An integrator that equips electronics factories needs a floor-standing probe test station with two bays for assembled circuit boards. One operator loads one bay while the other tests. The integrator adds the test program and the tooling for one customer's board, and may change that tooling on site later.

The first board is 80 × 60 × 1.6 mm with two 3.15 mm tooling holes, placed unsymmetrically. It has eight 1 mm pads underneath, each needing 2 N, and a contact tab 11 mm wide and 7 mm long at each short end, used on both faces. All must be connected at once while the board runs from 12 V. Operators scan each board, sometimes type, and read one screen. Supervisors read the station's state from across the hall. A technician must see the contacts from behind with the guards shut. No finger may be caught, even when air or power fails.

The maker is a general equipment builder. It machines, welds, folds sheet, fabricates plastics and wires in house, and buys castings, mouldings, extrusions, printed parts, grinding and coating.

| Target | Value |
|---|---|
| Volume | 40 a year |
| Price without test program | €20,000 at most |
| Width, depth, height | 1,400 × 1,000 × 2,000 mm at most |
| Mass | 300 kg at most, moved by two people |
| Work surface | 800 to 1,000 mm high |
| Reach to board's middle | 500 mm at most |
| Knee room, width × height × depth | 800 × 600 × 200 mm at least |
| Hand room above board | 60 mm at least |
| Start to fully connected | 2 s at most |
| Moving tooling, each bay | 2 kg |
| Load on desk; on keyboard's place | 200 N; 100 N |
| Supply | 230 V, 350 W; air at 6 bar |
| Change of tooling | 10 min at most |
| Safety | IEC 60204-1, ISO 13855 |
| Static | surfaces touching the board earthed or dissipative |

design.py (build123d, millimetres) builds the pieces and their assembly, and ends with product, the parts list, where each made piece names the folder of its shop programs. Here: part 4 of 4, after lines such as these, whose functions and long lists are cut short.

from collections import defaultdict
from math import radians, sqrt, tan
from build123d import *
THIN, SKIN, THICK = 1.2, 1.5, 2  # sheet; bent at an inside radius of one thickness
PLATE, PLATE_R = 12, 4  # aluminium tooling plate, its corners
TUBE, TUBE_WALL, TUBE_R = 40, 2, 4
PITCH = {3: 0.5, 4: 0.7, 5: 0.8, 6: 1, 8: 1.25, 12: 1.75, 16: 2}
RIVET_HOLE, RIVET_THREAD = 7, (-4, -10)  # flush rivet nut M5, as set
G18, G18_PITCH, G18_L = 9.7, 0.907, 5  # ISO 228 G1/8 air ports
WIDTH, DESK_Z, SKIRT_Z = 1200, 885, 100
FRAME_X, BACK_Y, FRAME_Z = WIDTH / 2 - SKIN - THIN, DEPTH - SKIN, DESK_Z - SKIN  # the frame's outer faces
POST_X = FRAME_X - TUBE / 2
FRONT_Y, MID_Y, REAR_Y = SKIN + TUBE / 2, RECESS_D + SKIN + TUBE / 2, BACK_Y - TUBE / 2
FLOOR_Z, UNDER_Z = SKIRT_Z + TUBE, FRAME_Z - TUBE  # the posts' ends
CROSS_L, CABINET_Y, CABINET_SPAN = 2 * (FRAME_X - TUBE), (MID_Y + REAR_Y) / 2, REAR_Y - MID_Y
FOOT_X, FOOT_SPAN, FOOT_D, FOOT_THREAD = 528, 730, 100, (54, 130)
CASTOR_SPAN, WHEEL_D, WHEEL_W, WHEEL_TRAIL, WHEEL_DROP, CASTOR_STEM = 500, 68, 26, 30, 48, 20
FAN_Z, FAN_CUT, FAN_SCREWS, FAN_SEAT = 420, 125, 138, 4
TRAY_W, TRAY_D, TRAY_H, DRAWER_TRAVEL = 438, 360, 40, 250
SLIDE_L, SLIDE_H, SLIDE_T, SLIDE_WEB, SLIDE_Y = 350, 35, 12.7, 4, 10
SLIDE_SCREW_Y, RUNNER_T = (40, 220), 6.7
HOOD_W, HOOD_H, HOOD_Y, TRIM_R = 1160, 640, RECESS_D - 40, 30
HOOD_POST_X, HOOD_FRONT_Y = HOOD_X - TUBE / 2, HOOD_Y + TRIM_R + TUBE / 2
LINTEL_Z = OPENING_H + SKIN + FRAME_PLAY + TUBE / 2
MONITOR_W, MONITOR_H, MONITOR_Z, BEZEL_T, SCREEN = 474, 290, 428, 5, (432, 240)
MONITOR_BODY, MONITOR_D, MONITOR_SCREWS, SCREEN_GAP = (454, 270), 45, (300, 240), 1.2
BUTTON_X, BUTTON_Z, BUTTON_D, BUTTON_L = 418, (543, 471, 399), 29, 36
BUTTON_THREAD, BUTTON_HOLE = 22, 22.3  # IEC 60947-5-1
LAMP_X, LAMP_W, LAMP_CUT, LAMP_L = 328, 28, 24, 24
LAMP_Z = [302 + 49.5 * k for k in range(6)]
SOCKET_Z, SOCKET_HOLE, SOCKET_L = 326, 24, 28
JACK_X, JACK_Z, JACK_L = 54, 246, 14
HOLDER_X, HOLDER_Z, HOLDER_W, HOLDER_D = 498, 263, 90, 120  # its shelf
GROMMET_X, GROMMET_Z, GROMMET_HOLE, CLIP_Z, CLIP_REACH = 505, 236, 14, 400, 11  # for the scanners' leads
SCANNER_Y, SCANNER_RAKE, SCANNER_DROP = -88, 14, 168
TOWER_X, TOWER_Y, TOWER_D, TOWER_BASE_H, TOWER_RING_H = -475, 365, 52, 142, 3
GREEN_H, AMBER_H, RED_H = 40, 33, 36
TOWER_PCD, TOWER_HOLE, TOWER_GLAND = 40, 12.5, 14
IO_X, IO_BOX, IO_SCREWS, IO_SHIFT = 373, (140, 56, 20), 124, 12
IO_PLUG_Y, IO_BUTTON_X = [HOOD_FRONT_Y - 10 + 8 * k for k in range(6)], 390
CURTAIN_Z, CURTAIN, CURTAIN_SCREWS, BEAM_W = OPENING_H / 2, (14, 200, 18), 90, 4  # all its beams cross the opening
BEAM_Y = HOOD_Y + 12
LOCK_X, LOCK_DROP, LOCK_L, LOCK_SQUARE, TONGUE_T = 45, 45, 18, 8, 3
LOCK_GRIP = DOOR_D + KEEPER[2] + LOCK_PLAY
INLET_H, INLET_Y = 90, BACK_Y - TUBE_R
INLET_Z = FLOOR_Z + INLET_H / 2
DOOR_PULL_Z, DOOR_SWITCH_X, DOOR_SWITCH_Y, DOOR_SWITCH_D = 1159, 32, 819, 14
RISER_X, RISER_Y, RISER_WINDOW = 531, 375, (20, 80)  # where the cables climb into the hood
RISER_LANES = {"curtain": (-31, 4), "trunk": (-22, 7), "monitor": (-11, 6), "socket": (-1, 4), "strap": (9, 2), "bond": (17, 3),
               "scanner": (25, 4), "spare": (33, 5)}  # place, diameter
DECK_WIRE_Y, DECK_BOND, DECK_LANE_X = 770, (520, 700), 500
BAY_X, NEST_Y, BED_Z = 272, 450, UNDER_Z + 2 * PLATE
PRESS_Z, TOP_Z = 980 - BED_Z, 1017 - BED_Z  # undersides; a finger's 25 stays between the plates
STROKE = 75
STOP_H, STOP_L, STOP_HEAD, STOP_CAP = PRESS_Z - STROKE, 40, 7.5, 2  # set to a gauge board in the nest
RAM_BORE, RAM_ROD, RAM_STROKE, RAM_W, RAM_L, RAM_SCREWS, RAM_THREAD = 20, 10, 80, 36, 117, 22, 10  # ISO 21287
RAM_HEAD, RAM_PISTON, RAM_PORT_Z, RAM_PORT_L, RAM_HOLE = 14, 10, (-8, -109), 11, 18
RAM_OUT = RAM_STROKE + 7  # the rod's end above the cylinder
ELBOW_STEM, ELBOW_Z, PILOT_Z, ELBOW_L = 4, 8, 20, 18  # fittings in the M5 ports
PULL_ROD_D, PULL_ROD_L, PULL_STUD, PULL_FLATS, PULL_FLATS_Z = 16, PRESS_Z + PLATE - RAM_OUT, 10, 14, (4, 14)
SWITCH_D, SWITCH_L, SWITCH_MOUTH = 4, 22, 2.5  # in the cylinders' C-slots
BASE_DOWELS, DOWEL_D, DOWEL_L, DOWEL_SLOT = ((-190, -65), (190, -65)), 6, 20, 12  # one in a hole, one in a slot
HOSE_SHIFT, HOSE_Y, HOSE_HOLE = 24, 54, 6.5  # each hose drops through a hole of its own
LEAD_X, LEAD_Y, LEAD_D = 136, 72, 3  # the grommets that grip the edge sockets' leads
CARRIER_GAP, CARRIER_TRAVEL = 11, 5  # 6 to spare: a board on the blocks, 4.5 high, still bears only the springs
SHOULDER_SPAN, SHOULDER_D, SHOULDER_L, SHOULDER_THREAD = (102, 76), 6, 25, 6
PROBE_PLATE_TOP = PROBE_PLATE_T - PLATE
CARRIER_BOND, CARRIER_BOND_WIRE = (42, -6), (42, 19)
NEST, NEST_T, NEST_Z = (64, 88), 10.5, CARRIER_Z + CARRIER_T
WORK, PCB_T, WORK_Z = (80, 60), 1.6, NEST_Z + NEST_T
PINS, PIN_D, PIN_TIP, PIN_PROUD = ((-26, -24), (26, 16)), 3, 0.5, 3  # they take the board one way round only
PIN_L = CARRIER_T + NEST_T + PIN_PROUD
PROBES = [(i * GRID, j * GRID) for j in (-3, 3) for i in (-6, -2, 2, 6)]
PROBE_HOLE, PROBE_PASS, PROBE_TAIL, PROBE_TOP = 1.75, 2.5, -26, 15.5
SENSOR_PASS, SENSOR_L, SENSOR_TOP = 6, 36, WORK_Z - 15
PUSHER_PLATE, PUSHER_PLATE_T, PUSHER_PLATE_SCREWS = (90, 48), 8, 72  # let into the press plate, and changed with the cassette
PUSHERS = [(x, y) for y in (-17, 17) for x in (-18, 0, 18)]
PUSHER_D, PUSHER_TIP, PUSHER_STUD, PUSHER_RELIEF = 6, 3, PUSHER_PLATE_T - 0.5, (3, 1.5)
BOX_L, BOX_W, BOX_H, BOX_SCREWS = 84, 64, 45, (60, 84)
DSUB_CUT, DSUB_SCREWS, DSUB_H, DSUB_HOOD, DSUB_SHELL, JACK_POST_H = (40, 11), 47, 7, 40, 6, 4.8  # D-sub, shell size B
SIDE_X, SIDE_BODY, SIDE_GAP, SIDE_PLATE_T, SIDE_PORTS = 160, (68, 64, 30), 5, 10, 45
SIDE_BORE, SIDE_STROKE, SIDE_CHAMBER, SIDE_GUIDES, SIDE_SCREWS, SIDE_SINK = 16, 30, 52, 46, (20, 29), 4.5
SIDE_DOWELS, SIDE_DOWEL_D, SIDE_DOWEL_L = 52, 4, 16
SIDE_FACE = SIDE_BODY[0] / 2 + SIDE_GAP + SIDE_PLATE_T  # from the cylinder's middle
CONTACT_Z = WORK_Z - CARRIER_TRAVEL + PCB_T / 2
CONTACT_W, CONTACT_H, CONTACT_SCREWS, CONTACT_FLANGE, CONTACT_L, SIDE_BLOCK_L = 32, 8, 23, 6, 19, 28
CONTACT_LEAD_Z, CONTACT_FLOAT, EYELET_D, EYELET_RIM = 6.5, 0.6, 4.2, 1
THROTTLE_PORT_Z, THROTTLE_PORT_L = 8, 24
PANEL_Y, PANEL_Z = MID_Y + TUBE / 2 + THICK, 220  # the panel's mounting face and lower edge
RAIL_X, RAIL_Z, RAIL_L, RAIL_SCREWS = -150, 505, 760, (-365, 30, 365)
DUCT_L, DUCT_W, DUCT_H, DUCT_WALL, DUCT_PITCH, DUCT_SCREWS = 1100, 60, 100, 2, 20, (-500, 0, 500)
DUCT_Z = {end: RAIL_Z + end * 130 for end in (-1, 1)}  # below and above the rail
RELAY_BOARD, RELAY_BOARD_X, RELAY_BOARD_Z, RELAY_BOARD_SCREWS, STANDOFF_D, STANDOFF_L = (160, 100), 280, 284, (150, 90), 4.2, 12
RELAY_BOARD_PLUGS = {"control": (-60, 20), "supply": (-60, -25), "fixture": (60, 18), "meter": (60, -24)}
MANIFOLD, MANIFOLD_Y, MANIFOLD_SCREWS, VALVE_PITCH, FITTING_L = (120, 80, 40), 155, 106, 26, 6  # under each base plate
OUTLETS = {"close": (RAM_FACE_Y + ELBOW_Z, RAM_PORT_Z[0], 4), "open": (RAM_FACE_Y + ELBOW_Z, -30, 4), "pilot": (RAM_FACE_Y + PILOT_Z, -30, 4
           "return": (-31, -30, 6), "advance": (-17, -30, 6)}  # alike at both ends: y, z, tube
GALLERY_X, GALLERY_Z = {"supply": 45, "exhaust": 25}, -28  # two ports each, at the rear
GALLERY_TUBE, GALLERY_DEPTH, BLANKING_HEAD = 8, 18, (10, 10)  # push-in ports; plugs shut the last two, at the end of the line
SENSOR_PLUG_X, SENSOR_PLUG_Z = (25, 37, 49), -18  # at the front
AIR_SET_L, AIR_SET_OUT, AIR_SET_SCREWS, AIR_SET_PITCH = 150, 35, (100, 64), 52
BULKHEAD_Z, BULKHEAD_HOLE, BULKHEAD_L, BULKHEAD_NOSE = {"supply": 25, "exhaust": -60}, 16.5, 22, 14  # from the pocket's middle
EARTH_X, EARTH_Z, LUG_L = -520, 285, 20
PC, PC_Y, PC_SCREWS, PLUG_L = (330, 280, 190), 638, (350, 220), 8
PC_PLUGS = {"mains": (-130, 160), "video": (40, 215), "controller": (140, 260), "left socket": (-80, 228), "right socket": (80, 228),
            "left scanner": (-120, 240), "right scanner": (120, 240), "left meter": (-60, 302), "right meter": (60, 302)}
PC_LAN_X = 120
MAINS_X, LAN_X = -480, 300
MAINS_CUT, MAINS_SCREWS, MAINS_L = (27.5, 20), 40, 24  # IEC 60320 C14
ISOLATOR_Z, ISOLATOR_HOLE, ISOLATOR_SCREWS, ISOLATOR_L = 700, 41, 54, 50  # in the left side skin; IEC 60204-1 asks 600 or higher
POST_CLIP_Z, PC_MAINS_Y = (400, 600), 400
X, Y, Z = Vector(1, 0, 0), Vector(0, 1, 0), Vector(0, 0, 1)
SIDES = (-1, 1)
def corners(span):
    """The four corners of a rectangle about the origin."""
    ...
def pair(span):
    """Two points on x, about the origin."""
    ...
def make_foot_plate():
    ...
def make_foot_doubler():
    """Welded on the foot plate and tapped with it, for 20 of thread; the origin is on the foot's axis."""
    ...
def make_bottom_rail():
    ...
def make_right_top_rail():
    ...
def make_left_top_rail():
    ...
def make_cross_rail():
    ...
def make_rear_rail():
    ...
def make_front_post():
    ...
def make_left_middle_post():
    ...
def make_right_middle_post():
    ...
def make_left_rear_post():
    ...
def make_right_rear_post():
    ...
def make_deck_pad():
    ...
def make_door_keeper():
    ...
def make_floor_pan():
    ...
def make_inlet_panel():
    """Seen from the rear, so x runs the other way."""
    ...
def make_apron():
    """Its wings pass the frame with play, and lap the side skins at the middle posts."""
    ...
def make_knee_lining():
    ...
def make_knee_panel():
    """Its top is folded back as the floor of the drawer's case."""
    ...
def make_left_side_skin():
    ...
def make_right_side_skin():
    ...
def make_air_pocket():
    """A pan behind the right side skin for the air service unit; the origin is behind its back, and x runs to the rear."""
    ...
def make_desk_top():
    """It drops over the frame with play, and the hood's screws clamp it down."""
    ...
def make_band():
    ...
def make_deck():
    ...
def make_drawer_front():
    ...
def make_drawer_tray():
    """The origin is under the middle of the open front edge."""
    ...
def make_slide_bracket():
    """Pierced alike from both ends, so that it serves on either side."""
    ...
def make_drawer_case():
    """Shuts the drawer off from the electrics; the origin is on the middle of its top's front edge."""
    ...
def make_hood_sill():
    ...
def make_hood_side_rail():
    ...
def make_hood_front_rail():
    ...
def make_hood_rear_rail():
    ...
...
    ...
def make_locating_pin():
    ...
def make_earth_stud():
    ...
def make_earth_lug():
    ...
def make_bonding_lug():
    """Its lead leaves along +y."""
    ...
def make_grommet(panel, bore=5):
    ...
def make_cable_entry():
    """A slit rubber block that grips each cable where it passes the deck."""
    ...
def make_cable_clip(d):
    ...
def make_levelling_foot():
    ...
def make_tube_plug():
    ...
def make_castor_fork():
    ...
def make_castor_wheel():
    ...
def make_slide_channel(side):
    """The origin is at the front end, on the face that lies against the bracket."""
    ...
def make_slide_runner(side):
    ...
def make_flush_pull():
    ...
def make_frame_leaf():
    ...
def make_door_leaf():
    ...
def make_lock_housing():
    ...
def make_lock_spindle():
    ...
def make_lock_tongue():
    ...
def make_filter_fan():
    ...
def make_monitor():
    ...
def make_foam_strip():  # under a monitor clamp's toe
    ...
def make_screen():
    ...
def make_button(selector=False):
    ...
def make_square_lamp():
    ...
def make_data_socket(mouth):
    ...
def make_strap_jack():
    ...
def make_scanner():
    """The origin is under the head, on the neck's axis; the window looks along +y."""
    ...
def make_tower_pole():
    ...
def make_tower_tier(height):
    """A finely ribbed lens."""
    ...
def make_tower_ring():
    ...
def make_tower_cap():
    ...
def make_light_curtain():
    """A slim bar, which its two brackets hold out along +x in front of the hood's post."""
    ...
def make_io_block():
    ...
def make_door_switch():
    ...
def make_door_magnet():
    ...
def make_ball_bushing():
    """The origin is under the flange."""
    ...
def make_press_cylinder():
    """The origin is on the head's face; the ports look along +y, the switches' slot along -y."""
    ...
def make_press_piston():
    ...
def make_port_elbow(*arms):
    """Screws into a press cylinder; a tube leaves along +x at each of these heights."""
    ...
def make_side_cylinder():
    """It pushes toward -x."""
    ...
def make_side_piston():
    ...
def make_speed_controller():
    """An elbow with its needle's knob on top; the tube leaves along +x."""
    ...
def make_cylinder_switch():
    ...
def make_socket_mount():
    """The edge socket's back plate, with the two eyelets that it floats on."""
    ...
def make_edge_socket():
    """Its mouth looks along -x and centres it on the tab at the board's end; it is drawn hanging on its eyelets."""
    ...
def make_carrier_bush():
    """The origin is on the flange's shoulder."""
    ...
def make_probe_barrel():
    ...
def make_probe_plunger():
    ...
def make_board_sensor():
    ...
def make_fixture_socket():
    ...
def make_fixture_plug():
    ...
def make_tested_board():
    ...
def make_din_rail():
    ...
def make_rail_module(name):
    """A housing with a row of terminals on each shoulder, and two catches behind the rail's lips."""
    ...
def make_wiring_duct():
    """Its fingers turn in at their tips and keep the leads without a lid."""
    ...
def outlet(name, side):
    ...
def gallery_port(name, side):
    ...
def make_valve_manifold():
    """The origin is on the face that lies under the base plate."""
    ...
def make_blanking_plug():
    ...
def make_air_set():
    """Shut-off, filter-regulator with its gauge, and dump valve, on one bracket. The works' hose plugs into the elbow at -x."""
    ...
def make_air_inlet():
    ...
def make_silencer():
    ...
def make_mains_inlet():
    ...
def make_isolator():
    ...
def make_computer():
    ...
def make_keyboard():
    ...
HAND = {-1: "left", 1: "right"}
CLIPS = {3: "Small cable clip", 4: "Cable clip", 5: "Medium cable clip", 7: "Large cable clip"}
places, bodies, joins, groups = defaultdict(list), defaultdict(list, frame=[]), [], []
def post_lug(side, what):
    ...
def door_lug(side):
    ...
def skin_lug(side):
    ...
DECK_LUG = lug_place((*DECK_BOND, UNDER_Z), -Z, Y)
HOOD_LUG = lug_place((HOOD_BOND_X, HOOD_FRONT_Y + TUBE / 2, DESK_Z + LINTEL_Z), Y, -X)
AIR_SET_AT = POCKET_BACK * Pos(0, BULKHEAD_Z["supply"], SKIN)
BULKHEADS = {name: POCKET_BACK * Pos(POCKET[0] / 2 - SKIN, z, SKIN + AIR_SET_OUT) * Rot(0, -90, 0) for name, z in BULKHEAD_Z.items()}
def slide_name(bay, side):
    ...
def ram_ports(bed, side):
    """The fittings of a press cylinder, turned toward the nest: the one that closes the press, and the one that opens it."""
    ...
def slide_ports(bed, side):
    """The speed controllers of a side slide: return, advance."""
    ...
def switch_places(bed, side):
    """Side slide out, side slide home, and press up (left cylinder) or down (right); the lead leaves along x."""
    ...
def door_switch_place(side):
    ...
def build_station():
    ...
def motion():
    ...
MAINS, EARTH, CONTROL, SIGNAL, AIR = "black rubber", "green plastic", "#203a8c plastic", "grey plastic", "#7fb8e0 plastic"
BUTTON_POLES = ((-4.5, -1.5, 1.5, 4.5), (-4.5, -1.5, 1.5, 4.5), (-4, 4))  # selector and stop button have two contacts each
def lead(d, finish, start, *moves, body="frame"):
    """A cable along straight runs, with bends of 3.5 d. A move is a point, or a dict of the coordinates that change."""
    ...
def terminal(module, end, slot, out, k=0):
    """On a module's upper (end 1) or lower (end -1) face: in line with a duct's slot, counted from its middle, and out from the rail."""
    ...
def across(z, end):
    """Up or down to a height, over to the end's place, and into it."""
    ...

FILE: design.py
def ducted(end, lane=0):
    """Along the duct that a terminal faces, and into it."""
    return across(DUCT_Z[1 if end.Z > RAIL_Z else -1] + lane, end)


def to_computer(plug, lane=0):
    x, z = PC_PLUGS[plug]
    return {"z": DUCT_Z[-1] + lane}, {"x": x}, {"z": z}, {"y": PC_Y - PC[1] / 2 - PLUG_L}


def in_clip(d):
    """How far a clip holds a cable's middle off its face."""
    return d / 2 + 1


def mains_leads():
    """They keep to the left half of the upper duct, which other leads, save for earths, only cross."""
    inlet, lug = Vector(MAINS_X, INLET_Y - MAINS_L, INLET_Z), Vector(EARTH_X, PANEL_Y + 2.5, EARTH_Z)
    isolator, rim = Vector(CLIP_REACH - POST_X, CABINET_Y, ISOLATOR_Z), (ISOLATOR_HOLE - 1) / 2
    supplies = (terminal("Control supply", 1, 0, 10), terminal("Board supply", 1, 0, 20), terminal("Board supply", 1, 0, 30, 1))
    plug_x, plug_z = PC_PLUGS["mains"]
    return [
        lead(7, MAINS, inlet - Z * 2, {"y": 790}, {"x": isolator.X}, {"z": 220}, {"y": REAR_Y - TUBE / 2 - in_clip(7), "z": 250},
             {"z": isolator.Z}, isolator + Y * rim),
        lead(7, MAINS, isolator - Z * rim, {"z": DUCT_Z[1]}, {"y": supplies[0].Y}, *ducted(terminal("Breaker", 1, 0, 10))[1:]),
        lead(7, MAINS, terminal("Breaker", -1, 0, 30), *across(430, terminal("Mains filter", -1, 0, 30))),
        lead(7, MAINS, terminal("Mains filter", 1, 0, 10), *ducted(terminal("Terminal row", 1, -1, 10))),
        lead(3, EARTH, inlet + Z * 6, {"y": 780}, {"x": lug.X, "y": 690, "z": FLOOR_Z + SKIN + in_clip(3)}, {"y": 312}, {"z": 226},
             {"y": lug.Y, "z": 252}, lug - Z * LUG_L),
        lead(3, EARTH, lug + Z * LUG_L, {"z": 315}, {"y": 309, "z": 335}, *ducted(terminal("Terminal row", -1, -2, 8), 15)),
        *[lead(5, MAINS, terminal("Terminal row", 1, 1, 10 + 10 * k), *ducted(end)) for k, end in enumerate(supplies)],
        lead(7, MAINS, terminal("Terminal row", -1, -1, 28), {"z": 440}, {"y": PC_MAINS_Y}, {"z": FLOOR_Z + SKIN + in_clip(7)}, {"x": -210},
             {"x": plug_x, "z": plug_z}, to_computer("mains")[-1]),
    ]


def lug_end(at):
    return (at * Pos(0, LUG_L, 2.5)).position


def riser(side, lane):
    """Over to its lane, down through the deck, and on into a slot of the ducts."""
    y = RISER_Y + RISER_LANES[lane][0]
    return {"y": y}, {"x": side * RISER_X}, {"z": 790}, {"x": side * (RISER_X // DUCT_PITCH) * DUCT_PITCH, "y": y - 20, "z": 700}


def bonding_leads():
    left, right = (lug_end(post_lug(side, "frame")) for side in SIDES)
    leads = [
        lead(3, EARTH, left, {"x": -DECK_LANE_X}, {"y": 770}, {"y": 720, "z": UNDER_Z - in_clip(3)}, {"y": 384},
             *ducted(terminal("Terminal row", 1, -1, 34), -10)),
        lead(3, EARTH, lug_end(DECK_LUG), {"y": 745}, {"z": right.Z}, {"y": right.Y}, right),
        lead(3, EARTH, lug_end(HOOD_LUG), {"x": -505}, *riser(-1, "bond"), *ducted(terminal("Terminal row", 1, -2, 34), 20)),
    ]
    for side in SIDES:
        leads += [lead(3, EARTH, lug_end(skin_lug(side)), {"y": 740}, *across(660, lug_end(post_lug(side, "skin")))),
                  lead(3, EARTH, lug_end(door_lug(side)), {"y": 730}, {"z": 280}, {"x": side * POST_X},
                       *across(280, lug_end(post_lug(side, "door")))[1:], body=f"{HAND[side]} base door")]
    return leads


def door_lead(side):
    """Down between the presses; the left one first bends away from its press's guide post."""
    start, end = (door_switch_place(side) * Pos(0, -DOOR_SWITCH_D / 2, 4)).position, terminal("Safety relay", 1, SIDES.index(side), 86)
    aside = [{"y": 803}] if side < 0 else []
    return lead(5, SIGNAL, start, *aside, {"x": side * DOOR_SWITCH_X, "y": DECK_WIRE_Y}, {"z": 818}, {"y": 744},
                {"y": 720, "z": UNDER_Z - in_clip(5)}, {"y": 460}, {"x": end.X, "y": 420}, {"y": end.Y}, end)


def control_leads():
    dump = (AIR_SET_AT * Pos(AIR_SET_PITCH, 26, AIR_SET_OUT)).position
    return [
        lead(4, CONTROL, terminal("Control supply", -1, 0, 14), *ducted(terminal("Terminal row", -1, -1, 14, 1), 15)),
        lead(5, CONTROL, terminal("Terminal row", 1, 2, 14, 1), *ducted(terminal("Safety relay", 1, 0, 14), -10)),
        lead(5, CONTROL, terminal("Terminal row", 1, 1, 6, 1), *ducted(terminal("Controller", 1, -2, 6))),
        lead(5, CONTROL, terminal("Safety relay", 1, 1, 14), *ducted(terminal("Controller", 1, -3, 14), -10)),
        lead(5, CONTROL, dump, {"z": 800}, {"x": DECK_LANE_X}, {"y": 565}, {"y": 510, "z": UNDER_Z - in_clip(5)}, {"y": 370},
             *ducted(terminal("Safety relay", 1, 1, 69), -10)),
        *[lead(4, CONTROL, terminal("Terminal row", -1, side, 4, 1), {"z": DUCT_Z[-1]}, {"x": side * 460}, {"y": 430},
               {"x": side * 520, "y": CABINET_Y, "z": FAN_Z}, {"x": side * (FRAME_X + THIN - 40)}) for side in SIDES],
        *[door_lead(side) for side in SIDES],
        lead(5, SIGNAL, terminal("Controller", -1, 1, 16), *to_computer("controller")[2:]),
        lead(4, SIGNAL, (LAN_X, INLET_Y - SOCKET_L, INLET_Z), {"y": 801}, {"x": PC_LAN_X}, {"y": PC_Y + PC[1] / 2 + PLUG_L}),
    ]


def hood_leads(side):
    """The left ones reach the rail by the lower duct, the right ones and both earths by the upper."""
    def behind(x, z, depth):
        return side * x, HOOD_Y + depth, DESK_Z + z

    def slant(lane):
        back, out, *down = riser(side, lane)
        return back | out, *down

    block_z = DESK_Z + LINTEL_Z + TUBE / 2 + IO_BOX[2]
    monitor = (behind(110, MONITOR_Z - 60, MONITOR_D), *riser(side, "monitor"))
    clip = Vector(side * (HOOD_POST_X - CLIP_REACH), HOOD_FRONT_Y + TUBE / 2 + in_clip(4), DESK_Z + CLIP_Z)
    leads = [
        *[lead(1.6, CONTROL, behind(LAMP_X + 4 * pole, z, LAMP_L), {"y": IO_PLUG_Y[k]}, {"z": block_z + PLUG_L})
          for k, z in enumerate(LAMP_Z) for pole in SIDES],
        *[lead(1.6, CONTROL, behind(BUTTON_X, z + pole, BUTTON_L), {"y": IO_PLUG_Y[4 - k]}, {"x": side * (IO_BUTTON_X - pole)},
               {"z": block_z + PLUG_L}) for k, z in enumerate(BUTTON_Z) for pole in BUTTON_POLES[k]],
        lead(7, SIGNAL, (side * (IO_X + IO_BOX[0] / 2), HOOD_FRONT_Y + 25, block_z - 10), {"x": side * 460}, *slant("trunk"),
             *ducted(terminal("Terminal row", side, 0, 32, 1), 10)),
        lead(4, SIGNAL, (side * RISER_X, BEAM_Y + CURTAIN[0] / 2, DESK_Z + 90), *slant("curtain"), *ducted(terminal("Safety relay", side, 0, 23), 10)),
        lead(4, SIGNAL, behind(BUTTON_X, SOCKET_Z, SOCKET_L), *riser(side, "socket"), *to_computer(f"{HAND[side]} socket", -10)),
        lead(2, EARTH, behind(JACK_X, JACK_Z, JACK_L), {"y": HOOD_Y + 22}, {"z": block_z - 8}, *riser(side, "strap"),
             *ducted(terminal("Terminal row", 1, side - 1, 24), 22)),
        # The scanner's lead keeps out of the beams, and pays out through its grommet from a loop that hangs before the clip.
        lead(4, MAINS, (side * HOLDER_X, HOOD_Y + SCANNER_Y - SCANNER_RAKE, DESK_Z + HOLDER_Z - SCANNER_DROP), {"z": 965},
             {"x": side * GROMMET_X, "y": HOOD_Y - 30}, {"z": DESK_Z + GROMMET_Z}, {"y": HOOD_Y + 22}, {"z": 1200}, {"y": 460}, {"x": side * HOOD_POST_X},
             {"z": 940}, {"y": 420}, {"z": clip.Z + 30}, clip + Z * 30, {"z": 1235}, {"y": 323}, *slant("scanner"), *to_computer(f"{HAND[side]} scanner", -20)),
    ]
    if side > 0:
        return leads + [lead(6, SIGNAL, *monitor, *to_computer("video", -10))]
    return leads + [lead(6, CONTROL, *monitor, {"z": DUCT_Z[-1] + 10}, {"x": -110}, *ducted(terminal("Terminal row", -1, 2, 34, 1), 10)[1:]),
                    lead(5, CONTROL, (TOWER_X, TOWER_Y, DESK_Z + HOOD_H - TOWER_GLAND), *across(1470, Vector(-IO_X, IO_PLUG_Y[-1], block_z + PLUG_L)))]


def bay_leads(bay):
    k, bed = SIDES.index(bay), Vector(bay * BAY_X, NEST_Y, BED_Z)
    socket_z, plug_z = BED_Z - PLATE - BOX_H + SKIN + DSUB_H, BED_Z - PLATE - BOX_H - JACK_POST_H
    manifold = bed + (0, MANIFOLD_Y - MANIFOLD[1] / 2 - PLUG_L, -PLATE)
    plug = {name: Vector(bay * RELAY_BOARD_X - x, PANEL_Y - THICK + STANDOFF_L + PCB_T, RELAY_BOARD_Z + z) for name, (x, z) in RELAY_BOARD_PLUGS.items()}
    leads = [
        *[lead(0.8, "red plastic", bed + (x, y, PROBE_TAIL), {"z": socket_z + 18}, (bed.X + x, bed.Y + y / 3, socket_z + 6), {"z": socket_z})
          for x, y in PROBES],
        lead(2, SIGNAL, bed + Z * (SENSOR_TOP - SENSOR_L), {"z": socket_z}),
        lead(1.2, EARTH, lug_end(Pos(bed + (*CARRIER_BOND, NEST_Z))), {"y": bed.Y + CARRIER_BOND_WIRE[1]},
             *across(socket_z + 10, Vector(bed.X + 18, bed.Y, socket_z)), body=f"{HAND[bay]} carrier"),
        # The fixture's cable climbs through both ducts, and hangs in a loop so that its plug can be drawn.
        lead(8, SIGNAL, plug["fixture"], {"y": 371}, {"z": DUCT_Z[-1]}, {"x": bay * 400, "y": 378}, {"z": 700}, {"y": bed.Y},
             *across(630, Vector(bed.X, bed.Y, plug_z - DSUB_HOOD))),
        lead(7, CONTROL, manifold + Z * GALLERY_Z, {"y": 520}, {"z": 720}, {"x": bay * 320, "y": 362}, *ducted(terminal("Controller", bay, 2, 61), 10)),
        lead(5, CONTROL, plug["control"], {"y": 324}, *ducted(terminal("Controller", -1, 3 * bay, 23), -10)),
        lead(4, "red plastic", plug["supply"], {"y": 371}, {"z": 300}, {"x": plug["supply"].X + bay * DUCT_PITCH, "z": 335},
             *ducted(terminal("Board supply", -1, 0, 70, k), 20)),
        lead(5, SIGNAL, plug["meter"], {"y": 388}, *to_computer(f"{HAND[bay]} meter", -10)),
    ]
    for side in SIDES:  # each edge socket's lead runs back over its block, lower than the press plate comes, into a loop
        start = bed + (side * (SIDE_X - SIDE_FACE - SIDE_BLOCK_L - EYELET_RIM), 0, CONTACT_Z + CONTACT_LEAD_Z - CONTACT_FLOAT)
        leads.append(lead(LEAD_D, MAINS, start, {"x": bed.X + side * 98}, {"y": bed.Y + 110}, {"x": bed.X + side * LEAD_X}, {"y": bed.Y + LEAD_Y},
                          {"z": plug_z - 12}, {"x": bed.X + side * 70, "y": bed.Y}, {"x": bed.X + side * 20}, body=f"{slide_name(bay, side)} float"))
        for n, (switch, x) in enumerate(zip(map(Plane, switch_places(Pos(bed), side)), SENSOR_PLUG_X)):
            for pole in (-0.7, 0.7):
                end = manifold + (side * x, 0, SENSOR_PLUG_Z + pole)
                if n < 2:
                    start, lane = switch.origin + Z * SWITCH_D / 2 + switch.z_dir * (pole - 8 * SIDES[n]), pole + 1.4 * SIDES[n]
                    way = ({"z": bed.Z + SIDE_BODY[2] + 2.5}, {"y": bed.Y + 20 + lane}, {"x": bed.X + side * (LEAD_X + lane), "y": bed.Y + 40 + lane},
                           {"y": bed.Y + HOSE_Y}, {"z": end.Z}, {"y": bed.Y + 64 + lane}, {"x": end.X, "y": end.Y - 16})
                else:
                    start = switch.origin - Y * SWITCH_D / 2 + Z * pole
                    way = {"y": start.Y - 10 + pole}, {"x": bed.X + side * 175, "y": end.Y - 8 + pole, "z": end.Z}, {"x": end.X}
                leads.append(lead(1.2, SIGNAL, start, *way, end))
    return leads


def air_tubes():
    manifolds = {bay: Vector(bay * BAY_X, NEST_Y + MANIFOLD_Y, BED_Z - PLATE) for bay in SIDES}
    tubes = [lead(GALLERY_TUBE, AIR, (AIR_SET_AT * Pos(AIR_SET_L / 2, 0, AIR_SET_OUT)).position, (BULKHEADS["supply"] * Pos(0, 0, BULKHEAD_NOSE)).position)]
    for name, feed_y, link_y in (("supply", 730, 690), ("exhaust", 765, 705)):
        ports = {bay: [at + gallery_port(name, side) for side in SIDES] for bay, at in manifolds.items()}
        tubes += [lead(GALLERY_TUBE, AIR, (BULKHEADS[name] * Pos(0, 0, -BULKHEAD_L)).position, {"y": feed_y}, {"z": ports[1][1].Z},
                       {"x": ports[1][1].X}, ports[1][1]),
                  lead(GALLERY_TUBE, AIR, ports[1][0], {"y": link_y}, {"x": ports[-1][1].X}, ports[-1][1])]
    for bay, manifold in manifolds.items():
        bed = Pos(bay * BAY_X, NEST_Y, BED_Z)
        for side in SIDES:  # both cylinders of a press have tubes of the same length
            upper, lower = ram_ports(bed, side)
            for name, port, arm in (("close", upper, ELBOW_Z), ("open", lower, ELBOW_Z), ("pilot", lower, PILOT_Z)):
                mouth = (port * Pos(ELBOW_L, 0, arm)).position
                step = () if port is upper else ({"x": manifold.X + side * 120}, {"z": mouth.Z})
                tubes.append(lead(OUTLETS[name][2], AIR, manifold + outlet(name, side), *step, mouth))
            for name, port in zip(("return", "advance"), slide_ports(bed, side)):
                mouth, turn = ((port * Pos(reach, 0, THROTTLE_PORT_Z)).position for reach in (THROTTLE_PORT_L, HOSE_SHIFT * sqrt(2)))
                end = manifold + outlet(name, side)
                tubes.append(lead(OUTLETS[name][2], AIR, mouth, turn, {"y": NEST_Y + HOSE_Y}, {"z": end.Z}, {"y": end.Y}, end))
    return tubes


# ================================================================ parts list
WHITE, GREY = "#ededed paint", "#8c8c8c paint"
STEEL, SHEET, GALVANISED = "mild steel S235", "steel DC01", "galvanised steel DX51D"
ALUMINIUM, STAINLESS, LAMINATE, ACETAL = "aluminium 6061-T6", "stainless steel 303", "phenolic laminate", "acetal (POM)"


def made(material, finish, *names, **more):
    return {name: {"folder": name.lower().replace(" ", "_"), "material": material, "finish": finish, **more} for name in names}


def bought(what, finish, material, grams, threads=(), **more):
    return {"bought": what, "finish": finish, "material": material, "grams": grams, **({"threads": list(threads)} if threads else {}), **more}


def thread(d, start, end, male=False, pitch=None):
    return {"male": male, "d": d, "pitch": pitch or PITCH[d], "from": list(start), "to": list(end)}


def stem(d, z0, z1, pitch=None):
    return [thread(d, Z * z0, Z * z1, True, pitch)]


def tapped(d, points, z0, z1, pitch=None):
    return [thread(d, (x, y, z0), (x, y, z1), pitch=pitch) for x, y in points]


def parts_list():
    pieces = {
        **made(STEEL, WHITE, "Foot plate", "Foot doubler", "Bottom rail", "Left top rail", "Right top rail", "Cross rail", "Rear rail",
               "Front post", "Left middle post", "Right middle post", "Left rear post", "Right rear post", "Deck pad"),
        **made(STEEL, GREY, "Door keeper", "Hood sill", "Hood side rail", "Hood front rail", "Hood rear rail", "Lintel",
               "Left hood post", "Right hood post", "Door post", "Hinge angle"),
        **made(SHEET, WHITE, "Floor pan", "Inlet panel", "Apron", "Knee lining", "Knee panel", "Left side skin", "Right side skin", "Air pocket",
               "Desk top", "Drawer front", "Drawer tray", "Drawer case", "Slide bracket", "Fascia", "Hood side", "Roof", "Left base door", "Right base door"),
        **made(SHEET, GREY, "Scanner holder", "Window frame", "Left hood door", "Right hood door"),
        **made(GALVANISED, "zinc steel", "Electrical panel", "Monitor clamp"),
        **made("aluminium 5052-H32", "aluminium", "Fixture box"),
        **made("aluminium 6063-T6", "aluminium", "Corner trim"),
        **made(ALUMINIUM, "aluminium", "Deck", "Base plate", "Press plate", "Carrier"),
        **made(ALUMINIUM, "aluminium", "Pusher plate", threads=tapped(4, PUSHERS, 0, PUSHER_PLATE_T)),
        **made(ALUMINIUM, "grey anodised", "Top plate"),
        **made("hardened shaft steel", "steel", "Guide post"),
        **made(STAINLESS, "stainless steel", "Pull rod", "Rod cap"),
        **made("spring steel", "steel", "Carrier spring", "Lift spring"),
        **made(LAMINATE, "#e9b98a plastic", "Probe plate"),
        **made("ESD " + LAMINATE, "#e9b98a plastic", "Nest block"),  # dissipative, as is all plastic that touches the board
        **made("ESD " + ACETAL, "black plastic", "Nest"),
        **made(ACETAL, "grey plastic", "Side block"),
        **made("ESD " + ACETAL, "dark grey plastic", "Push rod", threads=stem(4, PUSHER_RELIEF[1], PUSHER_STUD)),
        **made("PC", "clear", "Pane"),
        **made("acrylic", "#ffffff plastic", "Band"),
        **made("FR4", "green plastic", "Relay board"),
    }
    standards = {"Cap": "ISO4762", "Button": "ISO7380", "Sunk": "ISO10642"}
    pieces |= {name: {"bought": f"{standards[name.split()[0]]} {name.split()[-1]}"} for name in places if " screw M" in name}
    pieces |= {name: {"bought": what} for name, what in {
        "Clinch nut M4": "CLINCH M4", "Clinch nut M5": "CLINCH M5", "Standoff": f"STANDOFF M3x{STANDOFF_L}", "Earth stud": "STUD M5x12",
        "Earth nut": "ISO4032 M5", "Nut M3": "ISO4032 M3", "Thin nut M6": "ISO4035 M6", "Bulkhead nut": "ISO4035 M16x1.5",
        "Lock nut M8": "ISO4032 M8", "Dowel": f"ISO2338 {DOWEL_D}x{DOWEL_L}", "Slide dowel": f"ISO2338 {SIDE_DOWEL_D}x{SIDE_DOWEL_L}"}.items()}
    for side in SIDES:
        hand, slide = HAND[side].title(), f"ball drawer slide 35 x 350, 250 travel, hold-in detent 20 N, {HAND[side]}"
        pieces[f"{hand} slide channel"] = bought(slide, "zinc steel", "steel", 190, [thread(4, (0, y, 0), (-side * SLIDE_WEB, y, 0)) for y in SLIDE_SCREW_Y])
        pieces[f"{hand} slide runner"] = bought(slide, "zinc steel", "steel", 130, [
            thread(4, (-side * SLIDE_T, y, 0), (side * (RUNNER_T - SLIDE_T), y, 0)) for y in SLIDE_SCREW_Y])
    castor, hinge, lock = "swivel castor 68, nylon wheel, stem M12, swing 65 at most, 150 kg", "cabinet hinge 60 x 44", "quarter-turn lock M22 for square key 8, with detent"
    monitor, tower = "panel monitor 19.5 inch, 24 V 25 W", "tower light, three LED tiers on a pole, 24 V 4 W"
    ram, guided = "compact air cylinder ISO 21287, 20 bore x 80 stroke, magnet, NBR seals", "guided air cylinder 16 bore x 30 stroke, magnet, NBR seals"
    probe = "long-stroke spring test probe in collared receptacle with press ring, 2.54 grid, stroke 10.2, 2 N at 4"
    socket = "dissipative card-edge test socket with funnel, earthed by its lead's screen, floating 0.6 all round on its mount, 8 contacts, 3 A"
    return pieces | {
        "Lock nut M16": {"bought": "ISO4035 M16", "finish": "blackened steel"},
        "Shoulder screw": bought("precision shoulder screw 6 x 25, ground, M5 x 6", "steel", "steel", 9, stem(5, 0, -SHOULDER_THREAD)),
        "Carrier bush": bought("flanged sintered bronze bush 6 x 10 x 12, oiled", "brass", "bronze", 5),
        "Stop bolt": bought("stop bolt M8 x 40 with hard polyurethane cap", "zinc steel", "steel", 20, stem(8, 0, -STOP_L)),
        "Jack post": bought("D-sub jack post M3, 4.8 high", "zinc steel", "brass", 1,
                            stem(3, 0, -DSUB_SHELL) + tapped(3, [(0, 0)], JACK_POST_H, 1)),
        "Locating pin": bought(f"hardened tooling pin {PIN_D} m6 x {PIN_L}, with collar and bullet nose", "steel", "steel", 1.4),
        "Rivet nut": bought("knurled flush rivet nut M5, hole 7", "zinc steel", "steel", 1.6, tapped(5, [(0, 0)], *RIVET_THREAD), set=True),
        "Bonding lug": bought("serrated earth ring terminal M5, 2.5 mm2", "brass", "brass", 2),
        "Panel grommet": bought("slit grommet, hole 14, panel 1.5, bore 5", "black rubber", "rubber EPDM", 1),
        "Deck grommet": bought("slit grommet, hole 14, panel 12, bore 5", "black rubber", "rubber EPDM", 3),
        "Lead grommet": bought("slit grommet, hole 14, panel 12, bore 3", "black rubber", "rubber EPDM", 3),
        "Cable entry": bought("slit cable entry block 20 x 80, eight ways", "black rubber", "rubber EPDM", 25),
        "Wiring duct": bought("slotted wiring duct 60 x 100 x 1100", "grey plastic", "PVC", 650),
        "Foam strip": bought("self-adhesive EPDM foam strip 8 x 5 x 360", "black rubber", "foam", 3),
        **{name: bought(f"P-clip for cable {d}, hole 5.3", "black plastic", "PA6", 1) for d, name in CLIPS.items()},
        "Panel nut": bought("panel nut M22 x 1.5", "zinc steel", "steel", 8, tapped(BUTTON_THREAD, [(0, 0)], 0, 5, 1.5)),
        "Toothed washer": bought("toothed lock washer DIN 6797 A 5.3", "zinc steel", "steel", 0.3),
        "Tube plug": bought("ribbed plug for square tube 40 x 2", "black plastic", "LDPE", 8),
        "Earth lug": bought("twin earth terminal lug M5", "brass", "brass", 4),
        "Levelling foot": bought("levelling foot 100, stem M16", "black plastic", "steel", 450, stem(16, *FOOT_THREAD)),
        "Castor fork": bought(castor, "black paint", "steel", 240, stem(12, 0, CASTOR_STEM)),
        "Castor wheel": bought(castor, "black plastic", "PA6", 100),
        "Flush pull": bought("snap-in flush pull 108 x 38", "#f8f8f8 plastic", "ABS", 25),
        "Frame leaf": bought(hinge, "black paint", "zinc", 55),
        "Door leaf": bought(hinge, "black paint", "zinc", 45),
        "Lock housing": bought(lock, "chrome", "zinc", 40, stem(BUTTON_THREAD, 0, -LOCK_L, 1.5)),
        "Lock spindle": bought(lock, "chrome", "zinc", 20, tapped(6, [(0, 0)], 0.2 - LOCK_GRIP - TONGUE_T, 12 - LOCK_GRIP - TONGUE_T)),
        "Lock tongue": bought("lock tongue 37, square 8", "zinc steel", "steel", 16),
        "Filter fan": bought("filter fan 120, 24 V 4 W", "#d8d8d8 plastic", "ABS", 380),
        "Monitor": bought(monitor, "#222222 plastic", "aluminium", 4200, tapped(4, corners(MONITOR_SCREWS), -MONITOR_D, 10 - MONITOR_D)),
        "Screen": bought(monitor, "#3a3a3a plastic", "glass", 500),
        **{name: bought(what, finish, "PA6", 45, stem(BUTTON_THREAD, 0, -16, 1.5)) for name, what, finish in (
            ("Selector switch", "selector switch 22, bay off - on - reset, sprung back from reset, 24 V", "black plastic"),
            ("Stop button", "stop push button 22, latching, two break contacts, 24 V", "#e8606a plastic"),
            ("Start button", "push button 22, one make contact, 24 V", "#ecc95c plastic"))},
        "Square lamp": bought("snap-in square pilot lamp 28, 24 V 0.3 W", "#868686 plastic", "PC", 12),
        "Network socket": bought("RJ45 feed-through socket, D flange", "#f8f8f8 plastic", "PA6", 20),
        "USB socket": bought("USB feed-through socket, D flange", "zinc steel", "zinc", 30),
        "Wrist-strap jack": bought("earth bonding jack 4 mm, M6", "black plastic", "brass", 4, stem(6, 0, -JACK_L)),
        "Scanner": bought("hand-held bar code scanner, USB 5 V", "#1c1c1c plastic", "ABS", 160),
        "Tower pole": bought(tower, "chrome", "aluminium", 220, tapped(4, [tuple(at.position)[:2] for at in PolarLocations(TOWER_PCD / 2, 3)], 0, 6)),
        "Tower ring": bought(tower, "chrome", "aluminium", 4),
        "Tower cap": bought(tower, "chrome", "aluminium", 15),
        "Green tier": bought(tower, "#4cc02c plastic", "PC", 40),
        "Amber tier": bought(tower, "#e8b838 plastic", "PC", 35),
        "Red tier": bought(tower, "#d03438 plastic", "PC", 40),
        "Light curtain": bought("slim safety light curtain bar 200 with brackets, type 4, 14 resolution, 10 ms, 24 V 3 W", "yellow paint", "aluminium", 130),
        "IO block": bought("remote input and output block, 16 channels, with stop circuit terminals, 24 V", "dark grey plastic", "PA6", 200),
        "Door switch": bought("coded magnetic safety switch, makes within 7, 24 V", "dark grey plastic", "stainless steel", 20),
        "Door magnet": bought("coded magnet 12 x 18, tapped M4", "dark grey plastic", "stainless steel", 10, tapped(4, [(0, 0)], 0, -9)),
        "Ball bushing": bought("flanged linear ball bushing LMK16UU", "steel", "steel", 105),
        "Press cylinder": bought(ram, "aluminium", "aluminium", 270, tapped(5, corners((RAM_SCREWS, RAM_SCREWS)), 0, -RAM_THREAD) + [
            thread(5, (0, RAM_W / 2, z), (0, RAM_W / 2 - ELBOW_STEM - 1, z)) for z in RAM_PORT_Z]),
        "Press piston": bought(ram, "chrome", "steel", 75, tapped(6, [(0, 0)], RAM_OUT, RAM_OUT - PULL_STUD - 2)),
        "Port elbow": bought("swivel push-in elbow M5, tube 4", "zinc steel", "brass", 8, stem(5, 0, -ELBOW_STEM)),
        "Side cylinder": bought(guided, "#f2f2f2 paint", "aluminium", 270, tapped(G18, pair(SIDE_PORTS), SIDE_BODY[2], SIDE_BODY[2] - G18_L - 1, G18_PITCH)),
        "Side piston": bought(guided, "chrome", "steel", 200, [
            thread(3, (-SIDE_FACE, y, CONTACT_Z), (SIDE_PLATE_T - SIDE_FACE, y, CONTACT_Z)) for y, _ in pair(CONTACT_SCREWS)]),
        "Speed controller": bought("meter-in speed controller elbow G1/8, tube 6", "zinc steel", "brass", 22, stem(G18, 0, -G18_L, G18_PITCH)),
        "Cylinder switch": bought("magnetic cylinder switch for C-slot, with clamp screw, 24 V", "black plastic", "PA6", 2),
        "Socket mount": bought(socket, "stainless steel", "stainless steel", 2),
        "Edge socket": bought(socket, "grey plastic", "ESD PBT-GF30", 4),
        "Probe barrel": bought(probe, "brass", "brass", 0.4),
        "Probe plunger": bought(probe, "brass", "brass", 0.1),
        "Board sensor": bought("fixed-focus optical sensor M5, range 15, blind beyond 16, 24 V", "stainless steel", "stainless steel", 5,
                               stem(5, PROBE_PLATE_TOP, -PLATE)),
        "Fixture socket": bought("D-sub 25 panel socket with threaded flange", "zinc steel", "steel", 14, tapped(3, pair(DSUB_SCREWS), 0, 4)),
        "Fixture plug": bought("D-sub 25 plug with hood", "grey plastic", "ABS", 35),
        "Tested board": bought("the customer's circuit board 80 x 60", "#e0b088 plastic", "FR4", 20),
        "DIN rail": bought("top-hat rail EN 60715 35 x 7.5 x 760", "zinc steel", "steel", 270),
        "Breaker": bought("residual-current and overcurrent circuit breaker 230 V 6 A 30 mA", "#e4e4e0 plastic", "PA6 V0", 220),
        "Mains filter": bought("mains filter 230 V 6 A, rail mount", "grey plastic", "PA6 V0", 350),
        "Terminal row": bought("row of rail terminal blocks, 2.5 mm2, with earth and fuse terminals", "grey plastic", "PA6 V0", 150),
        "Control supply": bought("power supply 230 V to 24 V 5 A, rail mount", "#b8bcc0 plastic", "PC V0", 600),
        "Board supply": bought("power supply 230 V to 12 V 2 A, rail mount", "#b8bcc0 plastic", "PC V0", 400),
        "Safety relay": bought("configurable safety relay PL e: six two-channel inputs, reset and feedback inputs, three two-channel "
                               "solid-state outputs, 10 ms, 24 V", "yellow plastic", "PA6 V0", 330),
        "Controller": bought("programmable controller, 24 inputs, 32 outputs in separately fed groups, Ethernet, 24 V 8 W", "dark grey plastic", "PC V0", 550),
        "Valve manifold": bought("valve manifold with multi-pin plug: 5/3 valve of 20 ms with closed centre and bleed check valve for the press, "
                                 "5/3 valve with vented centre for the slides, 3/2 pilot-air valve of 5 ms, pressure "
                                 "switches, two throttles, six M8 inputs, piped exhaust, 24 V 1 W a coil", "aluminium", "aluminium", 900),
        "Blanking plug": bought("blanking plug for a push-in fitting, tube 8, 10 bar", "grey plastic", "PBT-GF30", 2),
        "Pilot check valve": bought("pilot-operated check valve for a port M5, tubes 4, with hand release", "zinc steel", "brass", 20,
                                    stem(5, 0, -ELBOW_STEM)),
        "Air service unit": bought("lockable shut-off, filter-regulator, and soft-start dump valve with pressure switch G1/4, 24 V 3 W",
                                   "#d8d8d8 paint", "aluminium", 900),
        "Silencer": bought("bulkhead silencer, tube 8, M16 x 1.5", "zinc steel", "brass", 55, stem(16, 0, -BULKHEAD_L, 1.5)),
        "Air inlet": bought("bulkhead push-in fitting, tube 8, M16 x 1.5", "zinc steel", "brass", 45, stem(16, 0, -BULKHEAD_L, 1.5)),
        "Mains inlet": bought("appliance inlet IEC C14, 230 V 10 A", "black plastic", "PA6 V0", 15),
        "Isolator": bought("lockable rotary isolator switch, two poles, 230 V 16 A", "red plastic", "PA6 V0", 120),
        "Computer": bought("industrial computer with acquisition card, 230 V 150 W", "dark grey paint", "steel", 8000),
        "Keyboard": bought("cordless keyboard", "black plastic", "ABS", 400),
    }


if __name__ == "__main__":
    order = build_station()

    def copies(name, piece):
        return [at * piece for at in places[name]]

    assembly = Compound(children=[
        *copies("Bottom rail", make_bottom_rail()),  # Bottom rail

        *copies("Cross rail", make_cross_rail()),  # Cross rail
        *copies("Foot plate", make_foot_plate()),  # Foot plate
        *copies("Foot doubler", make_foot_doubler()),  # Foot doubler
        *copies("Front post", make_front_post()),  # Front post
        *copies("Left middle post", make_left_middle_post()),  # Left middle post
        *copies("Left rear post", make_left_rear_post()),  # Left rear post
        *copies("Left top rail", make_left_top_rail()),  # Left top rail
        *copies("Right middle post", make_right_middle_post()),  # Right middle post
        *copies("Right rear post", make_right_rear_post()),  # Right rear post
        *copies("Right top rail", make_right_top_rail()),  # Right top rail
        *copies("Rear rail", make_rear_rail()),  # Rear rail
        *copies("Deck pad", make_deck_pad()),  # Deck pad
        *copies("Door keeper", make_door_keeper()),  # Door keeper
        *copies("Floor pan", make_floor_pan()),  # Floor pan
        *copies("Clinch nut M5", make_clinch_nut(5)),  # Clinch nut M5
        *copies("Inlet panel", make_inlet_panel()),  # Inlet panel
        *copies("Rivet nut", make_rivet_nut()),  # Rivet nut
        *copies("Tube plug", make_tube_plug()),  # Tube plug
        *copies("Castor fork", make_castor_fork()),  # Castor fork
        *copies("Castor wheel", make_castor_wheel()),  # Castor wheel
        *copies("Levelling foot", make_levelling_foot()),  # Levelling foot
        *copies("Lock nut M16", make_nut(16, 24, 8)),  # Lock nut M16
        *copies("Electrical panel", make_electrical_panel()),  # Electrical panel
        *copies("Standoff", make_standoff()),  # Standoff
        *copies("Clinch nut M4", make_clinch_nut(4)),  # Clinch nut M4
        *copies("Earth stud", make_earth_stud()),  # Earth stud
        *copies("Earth lug", make_earth_lug()),  # Earth lug
        *copies("Toothed washer", make_toothed_washer()),  # Toothed washer
        *copies("Earth nut", make_nut(5, 8, 4.7)),  # Earth nut
        *copies("DIN rail", make_din_rail()),  # DIN rail
        *copies("Breaker", make_rail_module("Breaker")),  # Breaker
        *copies("Mains filter", make_rail_module("Mains filter")),  # Mains filter
        *copies("Terminal row", make_rail_module("Terminal row")),  # Terminal row
        *copies("Control supply", make_rail_module("Control supply")),  # Control supply
        *copies("Board supply", make_rail_module("Board supply")),  # Board supply
        *copies("Safety relay", make_rail_module("Safety relay")),  # Safety relay
        *copies("Controller", make_rail_module("Controller")),  # Controller
        *copies("Relay board", make_relay_board()),  # Relay board
        *copies("Wiring duct", make_wiring_duct()),  # Wiring duct
        *copies("Valve manifold", make_valve_manifold()),  # Valve manifold
        *copies("Blanking plug", make_blanking_plug()),  # Blanking plug
        *copies("Port elbow", make_port_elbow(ELBOW_Z)),  # Port elbow
        *copies("Pilot check valve", make_port_elbow(ELBOW_Z, PILOT_Z)),  # Pilot check valve
        *copies("Air service unit", make_air_set()),  # Air service unit
        *copies("Computer", make_computer()),  # Computer
        *copies("Mains inlet", make_mains_inlet()),  # Mains inlet
        *copies("Nut M3", make_nut(3, 5.5, 2.4)),  # Nut M3
        *copies("Isolator", make_isolator()),  # Isolator
        *copies("Network socket", make_data_socket((12, 9))),  # Network socket
        *copies("Air inlet", make_air_inlet()),  # Air inlet
        *copies("Silencer", make_silencer()),  # Silencer
        *copies("Bulkhead nut", make_nut(16, 24, 8)),  # Bulkhead nut
        *copies("Drawer tray", make_drawer_tray()),  # Drawer tray
        *copies("Drawer front", make_drawer_front()),  # Drawer front
        *copies("Flush pull", make_flush_pull()),  # Flush pull
        *copies("Apron", make_apron()),  # Apron
        *copies("Knee lining", make_knee_lining()),  # Knee lining
        *copies("Knee panel", make_knee_panel()),  # Knee panel
        *copies("Slide bracket", make_slide_bracket()),  # Slide bracket
        *copies("Band", make_band()),  # Band
        *copies("Left slide channel", make_slide_channel(-1)),  # Left slide channel
        *copies("Left slide runner", make_slide_runner(-1)),  # Left slide runner
        *copies("Right slide channel", make_slide_channel(1)),  # Right slide channel
        *copies("Right slide runner", make_slide_runner(1)),  # Right slide runner
        *copies("Keyboard", make_keyboard()),  # Keyboard
        *copies("Drawer case", make_drawer_case()),  # Drawer case
        *copies("Deck", make_deck()),  # Deck
        *copies("Bonding lug", make_bonding_lug()),  # Bonding lug
        *copies("Cable entry", make_cable_entry()),  # Cable entry
        *copies("Deck grommet", make_grommet(PLATE)),  # Deck grommet
        *copies("Lead grommet", make_grommet(PLATE, LEAD_D)),  # Lead grommet
        *copies("Dowel", make_pin(DOWEL_D, DOWEL_L)),  # Dowel
        *copies("Slide dowel", make_pin(SIDE_DOWEL_D, SIDE_DOWEL_L)),  # Slide dowel
        *copies("Left base door", make_left_base_door()),  # Left base door
        *copies("Hinge angle", make_hinge_angle()),  # Hinge angle
        *copies("Lock housing", make_lock_housing()),  # Lock housing
        *copies("Lock spindle", make_lock_spindle()),  # Lock spindle
        *copies("Panel nut", make_nut(BUTTON_THREAD, 27, 5)),  # Panel nut
        *copies("Frame leaf", make_frame_leaf()),  # Frame leaf
        *copies("Door leaf", make_door_leaf()),  # Door leaf
        *copies("Lock tongue", make_lock_tongue()),  # Lock tongue
        *copies("Right base door", make_right_base_door()),  # Right base door
        *copies("Left side skin", make_left_side_skin()),  # Left side skin
        *copies("Right side skin", make_right_side_skin()),  # Right side skin
        *copies("Air pocket", make_air_pocket()),  # Air pocket
        *copies("Filter fan", make_filter_fan()),  # Filter fan
        *copies("Desk top", make_desk_top()),  # Desk top
        *copies("Lintel", make_lintel()),  # Lintel
        *copies("Left hood post", make_left_hood_post()),  # Left hood post
        *copies("Hood sill", make_hood_sill()),  # Hood sill
        *copies("Hood side rail", make_hood_side_rail()),  # Hood side rail
        *copies("Door post", make_door_post()),  # Door post
        *copies("Right hood post", make_right_hood_post()),  # Right hood post
        *copies("Hood front rail", make_hood_front_rail()),  # Hood front rail
        *copies("Hood rear rail", make_hood_rear_rail()),  # Hood rear rail
        *copies("Corner trim", make_corner_trim()),  # Corner trim
        *copies("Light curtain", make_light_curtain()),  # Light curtain
        *copies("Small cable clip", make_cable_clip(3)),  # Small cable clip
        *copies("Cable clip", make_cable_clip(4)),  # Cable clip
        *copies("Medium cable clip", make_cable_clip(5)),  # Medium cable clip
        *copies("Large cable clip", make_cable_clip(7)),  # Large cable clip
        *copies("IO block", make_io_block()),  # IO block
        *copies("Fascia", make_fascia()),  # Fascia
        *copies("Monitor", make_monitor()),  # Monitor
        *copies("Screen", make_screen()),  # Screen
        *copies("Foam strip", make_foam_strip()),  # Foam strip
        *copies("Monitor clamp", make_monitor_clamp()),  # Monitor clamp
        *copies("Selector switch", make_button(selector=True)),  # Selector switch
        *copies("Stop button", make_button()),  # Stop button
        *copies("Start button", make_button()),  # Start button
        *copies("Square lamp", make_square_lamp()),  # Square lamp
        *copies("USB socket", make_data_socket((13, 6))),  # USB socket
        *copies("Panel grommet", make_grommet(SKIN)),  # Panel grommet
        *copies("Wrist-strap jack", make_strap_jack()),  # Wrist-strap jack
        *copies("Thin nut M6", make_nut(6, 10, 3)),  # Thin nut M6
        *copies("Scanner holder", make_scanner_holder()),  # Scanner holder
        *copies("Base plate", make_base_plate()),  # Base plate
        *copies("Press cylinder", make_press_cylinder()),  # Press cylinder
        *copies("Press piston", make_press_piston()),  # Press piston
        *copies("Speed controller", make_speed_controller()),  # Speed controller
        *copies("Probe plate", make_probe_plate()),  # Probe plate
        *copies("Board sensor", make_board_sensor()),  # Board sensor
        *copies("Probe barrel", make_probe_barrel()),  # Probe barrel
        *copies("Probe plunger", make_probe_plunger()),  # Probe plunger
        *copies("Carrier spring", make_carrier_spring()),  # Carrier spring
        *copies("Carrier", make_carrier()),  # Carrier
        *copies("Nest", make_nest()),  # Nest
        *copies("Nest block", make_nest_block()),  # Nest block
        *copies("Locating pin", make_locating_pin()),  # Locating pin
        *copies("Carrier bush", make_carrier_bush()),  # Carrier bush
        *copies("Shoulder screw", make_shoulder_screw()),  # Shoulder screw
        *copies("Tested board", make_tested_board()),  # Tested board
        *copies("Fixture box", make_fixture_box()),  # Fixture box
        *copies("Fixture socket", make_fixture_socket()),  # Fixture socket
        *copies("Jack post", make_jack_post()),  # Jack post
        *copies("Fixture plug", make_fixture_plug()),  # Fixture plug
        *copies("Side cylinder", make_side_cylinder()),  # Side cylinder
        *copies("Side piston", make_side_piston()),  # Side piston
        *copies("Side block", make_side_block()),  # Side block
        *copies("Socket mount", make_socket_mount()),  # Socket mount
        *copies("Edge socket", make_edge_socket()),  # Edge socket
        *copies("Cylinder switch", make_cylinder_switch()),  # Cylinder switch
        *copies("Pull rod", make_pull_rod()),  # Pull rod
        *copies("Guide post", make_guide_post()),  # Guide post
        *copies("Lift spring", make_lift_spring()),  # Lift spring
        *copies("Stop bolt", make_stop_bolt()),  # Stop bolt
        *copies("Lock nut M8", make_nut(8, 13, 6.8)),  # Lock nut M8
        *copies("Press plate", make_press_plate()),  # Press plate
        *copies("Ball bushing", make_ball_bushing()),  # Ball bushing
        *copies("Pusher plate", make_pusher_plate()),  # Pusher plate
        *copies("Push rod", make_push_rod()),  # Push rod
        *copies("Rod cap", make_rod_cap()),  # Rod cap
        *copies("Top plate", make_top_plate()),  # Top plate
        *copies("Door switch", make_door_switch()),  # Door switch
        *copies("Left hood door", make_left_hood_door()),  # Left hood door
        *copies("Pane", make_pane()),  # Pane
        *copies("Window frame", make_window_frame()),  # Window frame
        *copies("Door magnet", make_door_magnet()),  # Door magnet
        *copies("Right hood door", make_right_hood_door()),  # Right hood door
        *copies("Hood side", make_hood_side()),  # Hood side
        *copies("Roof", make_roof()),  # Roof
        *copies("Tower pole", make_tower_pole()),  # Tower pole
        *copies("Green tier", make_tower_tier(GREEN_H)),  # Green tier
        *copies("Tower ring", make_tower_ring()),  # Tower ring
        *copies("Amber tier", make_tower_tier(AMBER_H)),  # Amber tier
        *copies("Red tier", make_tower_tier(RED_H)),  # Red tier
        *copies("Tower cap", make_tower_cap()),  # Tower cap
        *copies("Scanner", make_scanner()),  # Scanner
        *copies("Button screw M3x6", make_button_screw(3, 6)),  # Button screw M3x6
        *copies("Button screw M3x8", make_button_screw(3, 8)),  # Button screw M3x8
        *copies("Button screw M4x6", make_button_screw(4, 6)),  # Button screw M4x6
        *copies("Button screw M4x8", make_button_screw(4, 8)),  # Button screw M4x8
        *copies("Button screw M4x10", make_button_screw(4, 10)),  # Button screw M4x10
        *copies("Button screw M4x12", make_button_screw(4, 12)),  # Button screw M4x12
        *copies("Button screw M5x12", make_button_screw(5, 12)),  # Button screw M5x12
        *copies("Button screw M5x16", make_button_screw(5, 16)),  # Button screw M5x16
        *copies("Button screw M5x8", make_button_screw(5, 8)),  # Button screw M5x8
        *copies("Button screw M6x10", make_button_screw(6, 10)),  # Button screw M6x10
        *copies("Cap screw M3x6", make_cap_screw(3, 6)),  # Cap screw M3x6
        *copies("Cap screw M3x40", make_cap_screw(3, 40)),  # Cap screw M3x40
        *copies("Cap screw M4x12", make_cap_screw(4, 12)),  # Cap screw M4x12
        *copies("Cap screw M4x35", make_cap_screw(4, 35)),  # Cap screw M4x35
        *copies("Cap screw M4x50", make_cap_screw(4, 50)),  # Cap screw M4x50
        *copies("Cap screw M5x20", make_cap_screw(5, 20)),  # Cap screw M5x20
        *copies("Cap screw M6x20", make_cap_screw(6, 20)),  # Cap screw M6x20
        *copies("Cap screw M8x25", make_cap_screw(8, 25)),  # Cap screw M8x25
        *copies("Sunk screw M3x20", make_sunk_screw(3, 20)),  # Sunk screw M3x20
        *copies("Sunk screw M4x12", make_sunk_screw(4, 12)),  # Sunk screw M4x12
        *copies("Sunk screw M5x12", make_sunk_screw(5, 12)),  # Sunk screw M5x12
        *copies("Sunk screw M5x16", make_sunk_screw(5, 16)),  # Sunk screw M5x16
        *copies("Sunk screw M6x16", make_sunk_screw(6, 16)),  # Sunk screw M6x16
        *copies("Sunk screw M6x20", make_sunk_screw(6, 20)),  # Sunk screw M6x20
    ])

    def test_cycle(bay):
        slides = [slide_name(bay, side) for side in SIDES]
        return {f"{HAND[bay]} press": STROKE}, dict.fromkeys(slides, SIDE_STROKE), dict.fromkeys(slides, 0), {f"{HAND[bay]} press": 0}

    left, right = map(test_cycle, SIDES)
    product = {
        "name": "Two-bay probe test station",
        "yearly": 40,
        "pieces": parts_list(),
        "bodies": dict(bodies),
        "joins": joins,
        **motion(),
        "tools": [{"on": f"Press plate-{k}", "at": [bay * BAY_X, NEST_Y, BED_Z + PRESS_Z], "payload_kg": 2} for k, bay in enumerate(SIDES, 1)],
        # 230 V 6 A, in the base only: inlet, isolator, breaker, filter, first terminal row; on to the computer and the three supplies.
        # Earth: inlet, stud on the panel, terminal row; on to both frames and the wrist-strap jacks, and by straps from the base frame
        #   to the deck, the side skins and the base doors. The other skins are bonded by their screws, on masked spots,
        #   each carrier and edge socket through the fixture cable's screen, and each press plate through its lift springs.
        # 24 V 5 A, 3.8 A used: control supply, second terminal row; by a fuse each to the fans, the monitor, the safety relay, the controller
        #   and the trunks to the hood's IO blocks, and from the controller to the relay boards and the manifolds.
        # Safety relay, two channels each. In: curtain, two stop buttons (own cores in the trunks), two door switches; reset from the selectors.
        #   Outputs 1 and 2, one a bay: one channel feeds the coils of both 5/3 valves, the other the pilot-air valve, without which they
        #   centre and the check valves shut; the manifold's pressure switches prove each channel. Any input opens them: the slides vent,
        #   and the press stops with both its lines shut. A closed press stays clamped, so its test runs on while the other bay is loaded.
        #   Output 3, which only stop buttons and doors open, and only a reset closes: dump valve and board relays.
        # 12 V 2 A, one for each bay: board supply, relay board, fixture cable, edge sockets; switched on once both slides report out.
        # Press: one closed-centre 5/3 valve, one meter-out throttle each way for both cylinders, pilot check valves; up and down switches to the manifold.
        #   It closes only if the board sensor sees the board lying home, and opens only once both slides report home
        #   and the upper chambers are full again, so that the throttle acts.
        # Side slides: one 5/3 valve a bay; home and out switches to the manifold, whose cable goes to the controller.
        # Probes and board sensor: fixture socket, fixture cable, relay board; on to the computer's acquisition card and the controller.
        # Buttons, square lamps and tower light: the IO blocks. Scanners, data sockets and the monitor's video: the computer.
        "cables": (mains_leads() + bonding_leads() + control_leads()
                   + [cable for side in SIDES for cable in hood_leads(side) + bay_leads(side)] + air_tubes()),
        "order": order,
        "show": [{"move": left[0], "seconds": 1}, {"move": left[1] | right[0], "seconds": 1}, {"move": right[1], "seconds": 0.4},
                 {"move": {"drawer": DRAWER_TRAVEL}, "light": True, "seconds": 1}, {"move": left[2], "seconds": 0.4},
                 {"move": left[3] | right[2], "seconds": 1}, {"move": right[3] | {"drawer": 0}, "seconds": 1}],
        "carries": [{"on": ["Desk top-1"], "newtons": 200}, {"on": ["Drawer tray-1"], "newtons": 100}],
        "spec": {"size": [WIDTH, None, DESK_Z + HOOD_H + TOWER_BASE_H + GREEN_H + AMBER_H + RED_H + 3 * TOWER_RING_H],
                 "grams": 241000,
                 "volts": 230, "watts": 350,
                 "loads": [{"joint": "left press", "newtons": 280}, {"joint": slide_name(-1, -1), "newtons": 120}],
                 "work": [{"drive": "left press", "by": "fluid", "out": "left carrier", "travel": CARRIER_TRAVEL, "newtons": 46, "rated": 235}],
                 "flows": [{"of": "air", "bar": 6, "bore": 2.5, "in": list((port * Pos(ELBOW_L - 1, 0, ELBOW_Z)).position),
                            "out": list((port * Pos(0, 0, -RAM_PORT_L)).position)} for port in ram_ports(Pos(BAY_X, NEST_Y, BED_Z), 1)]},
    }
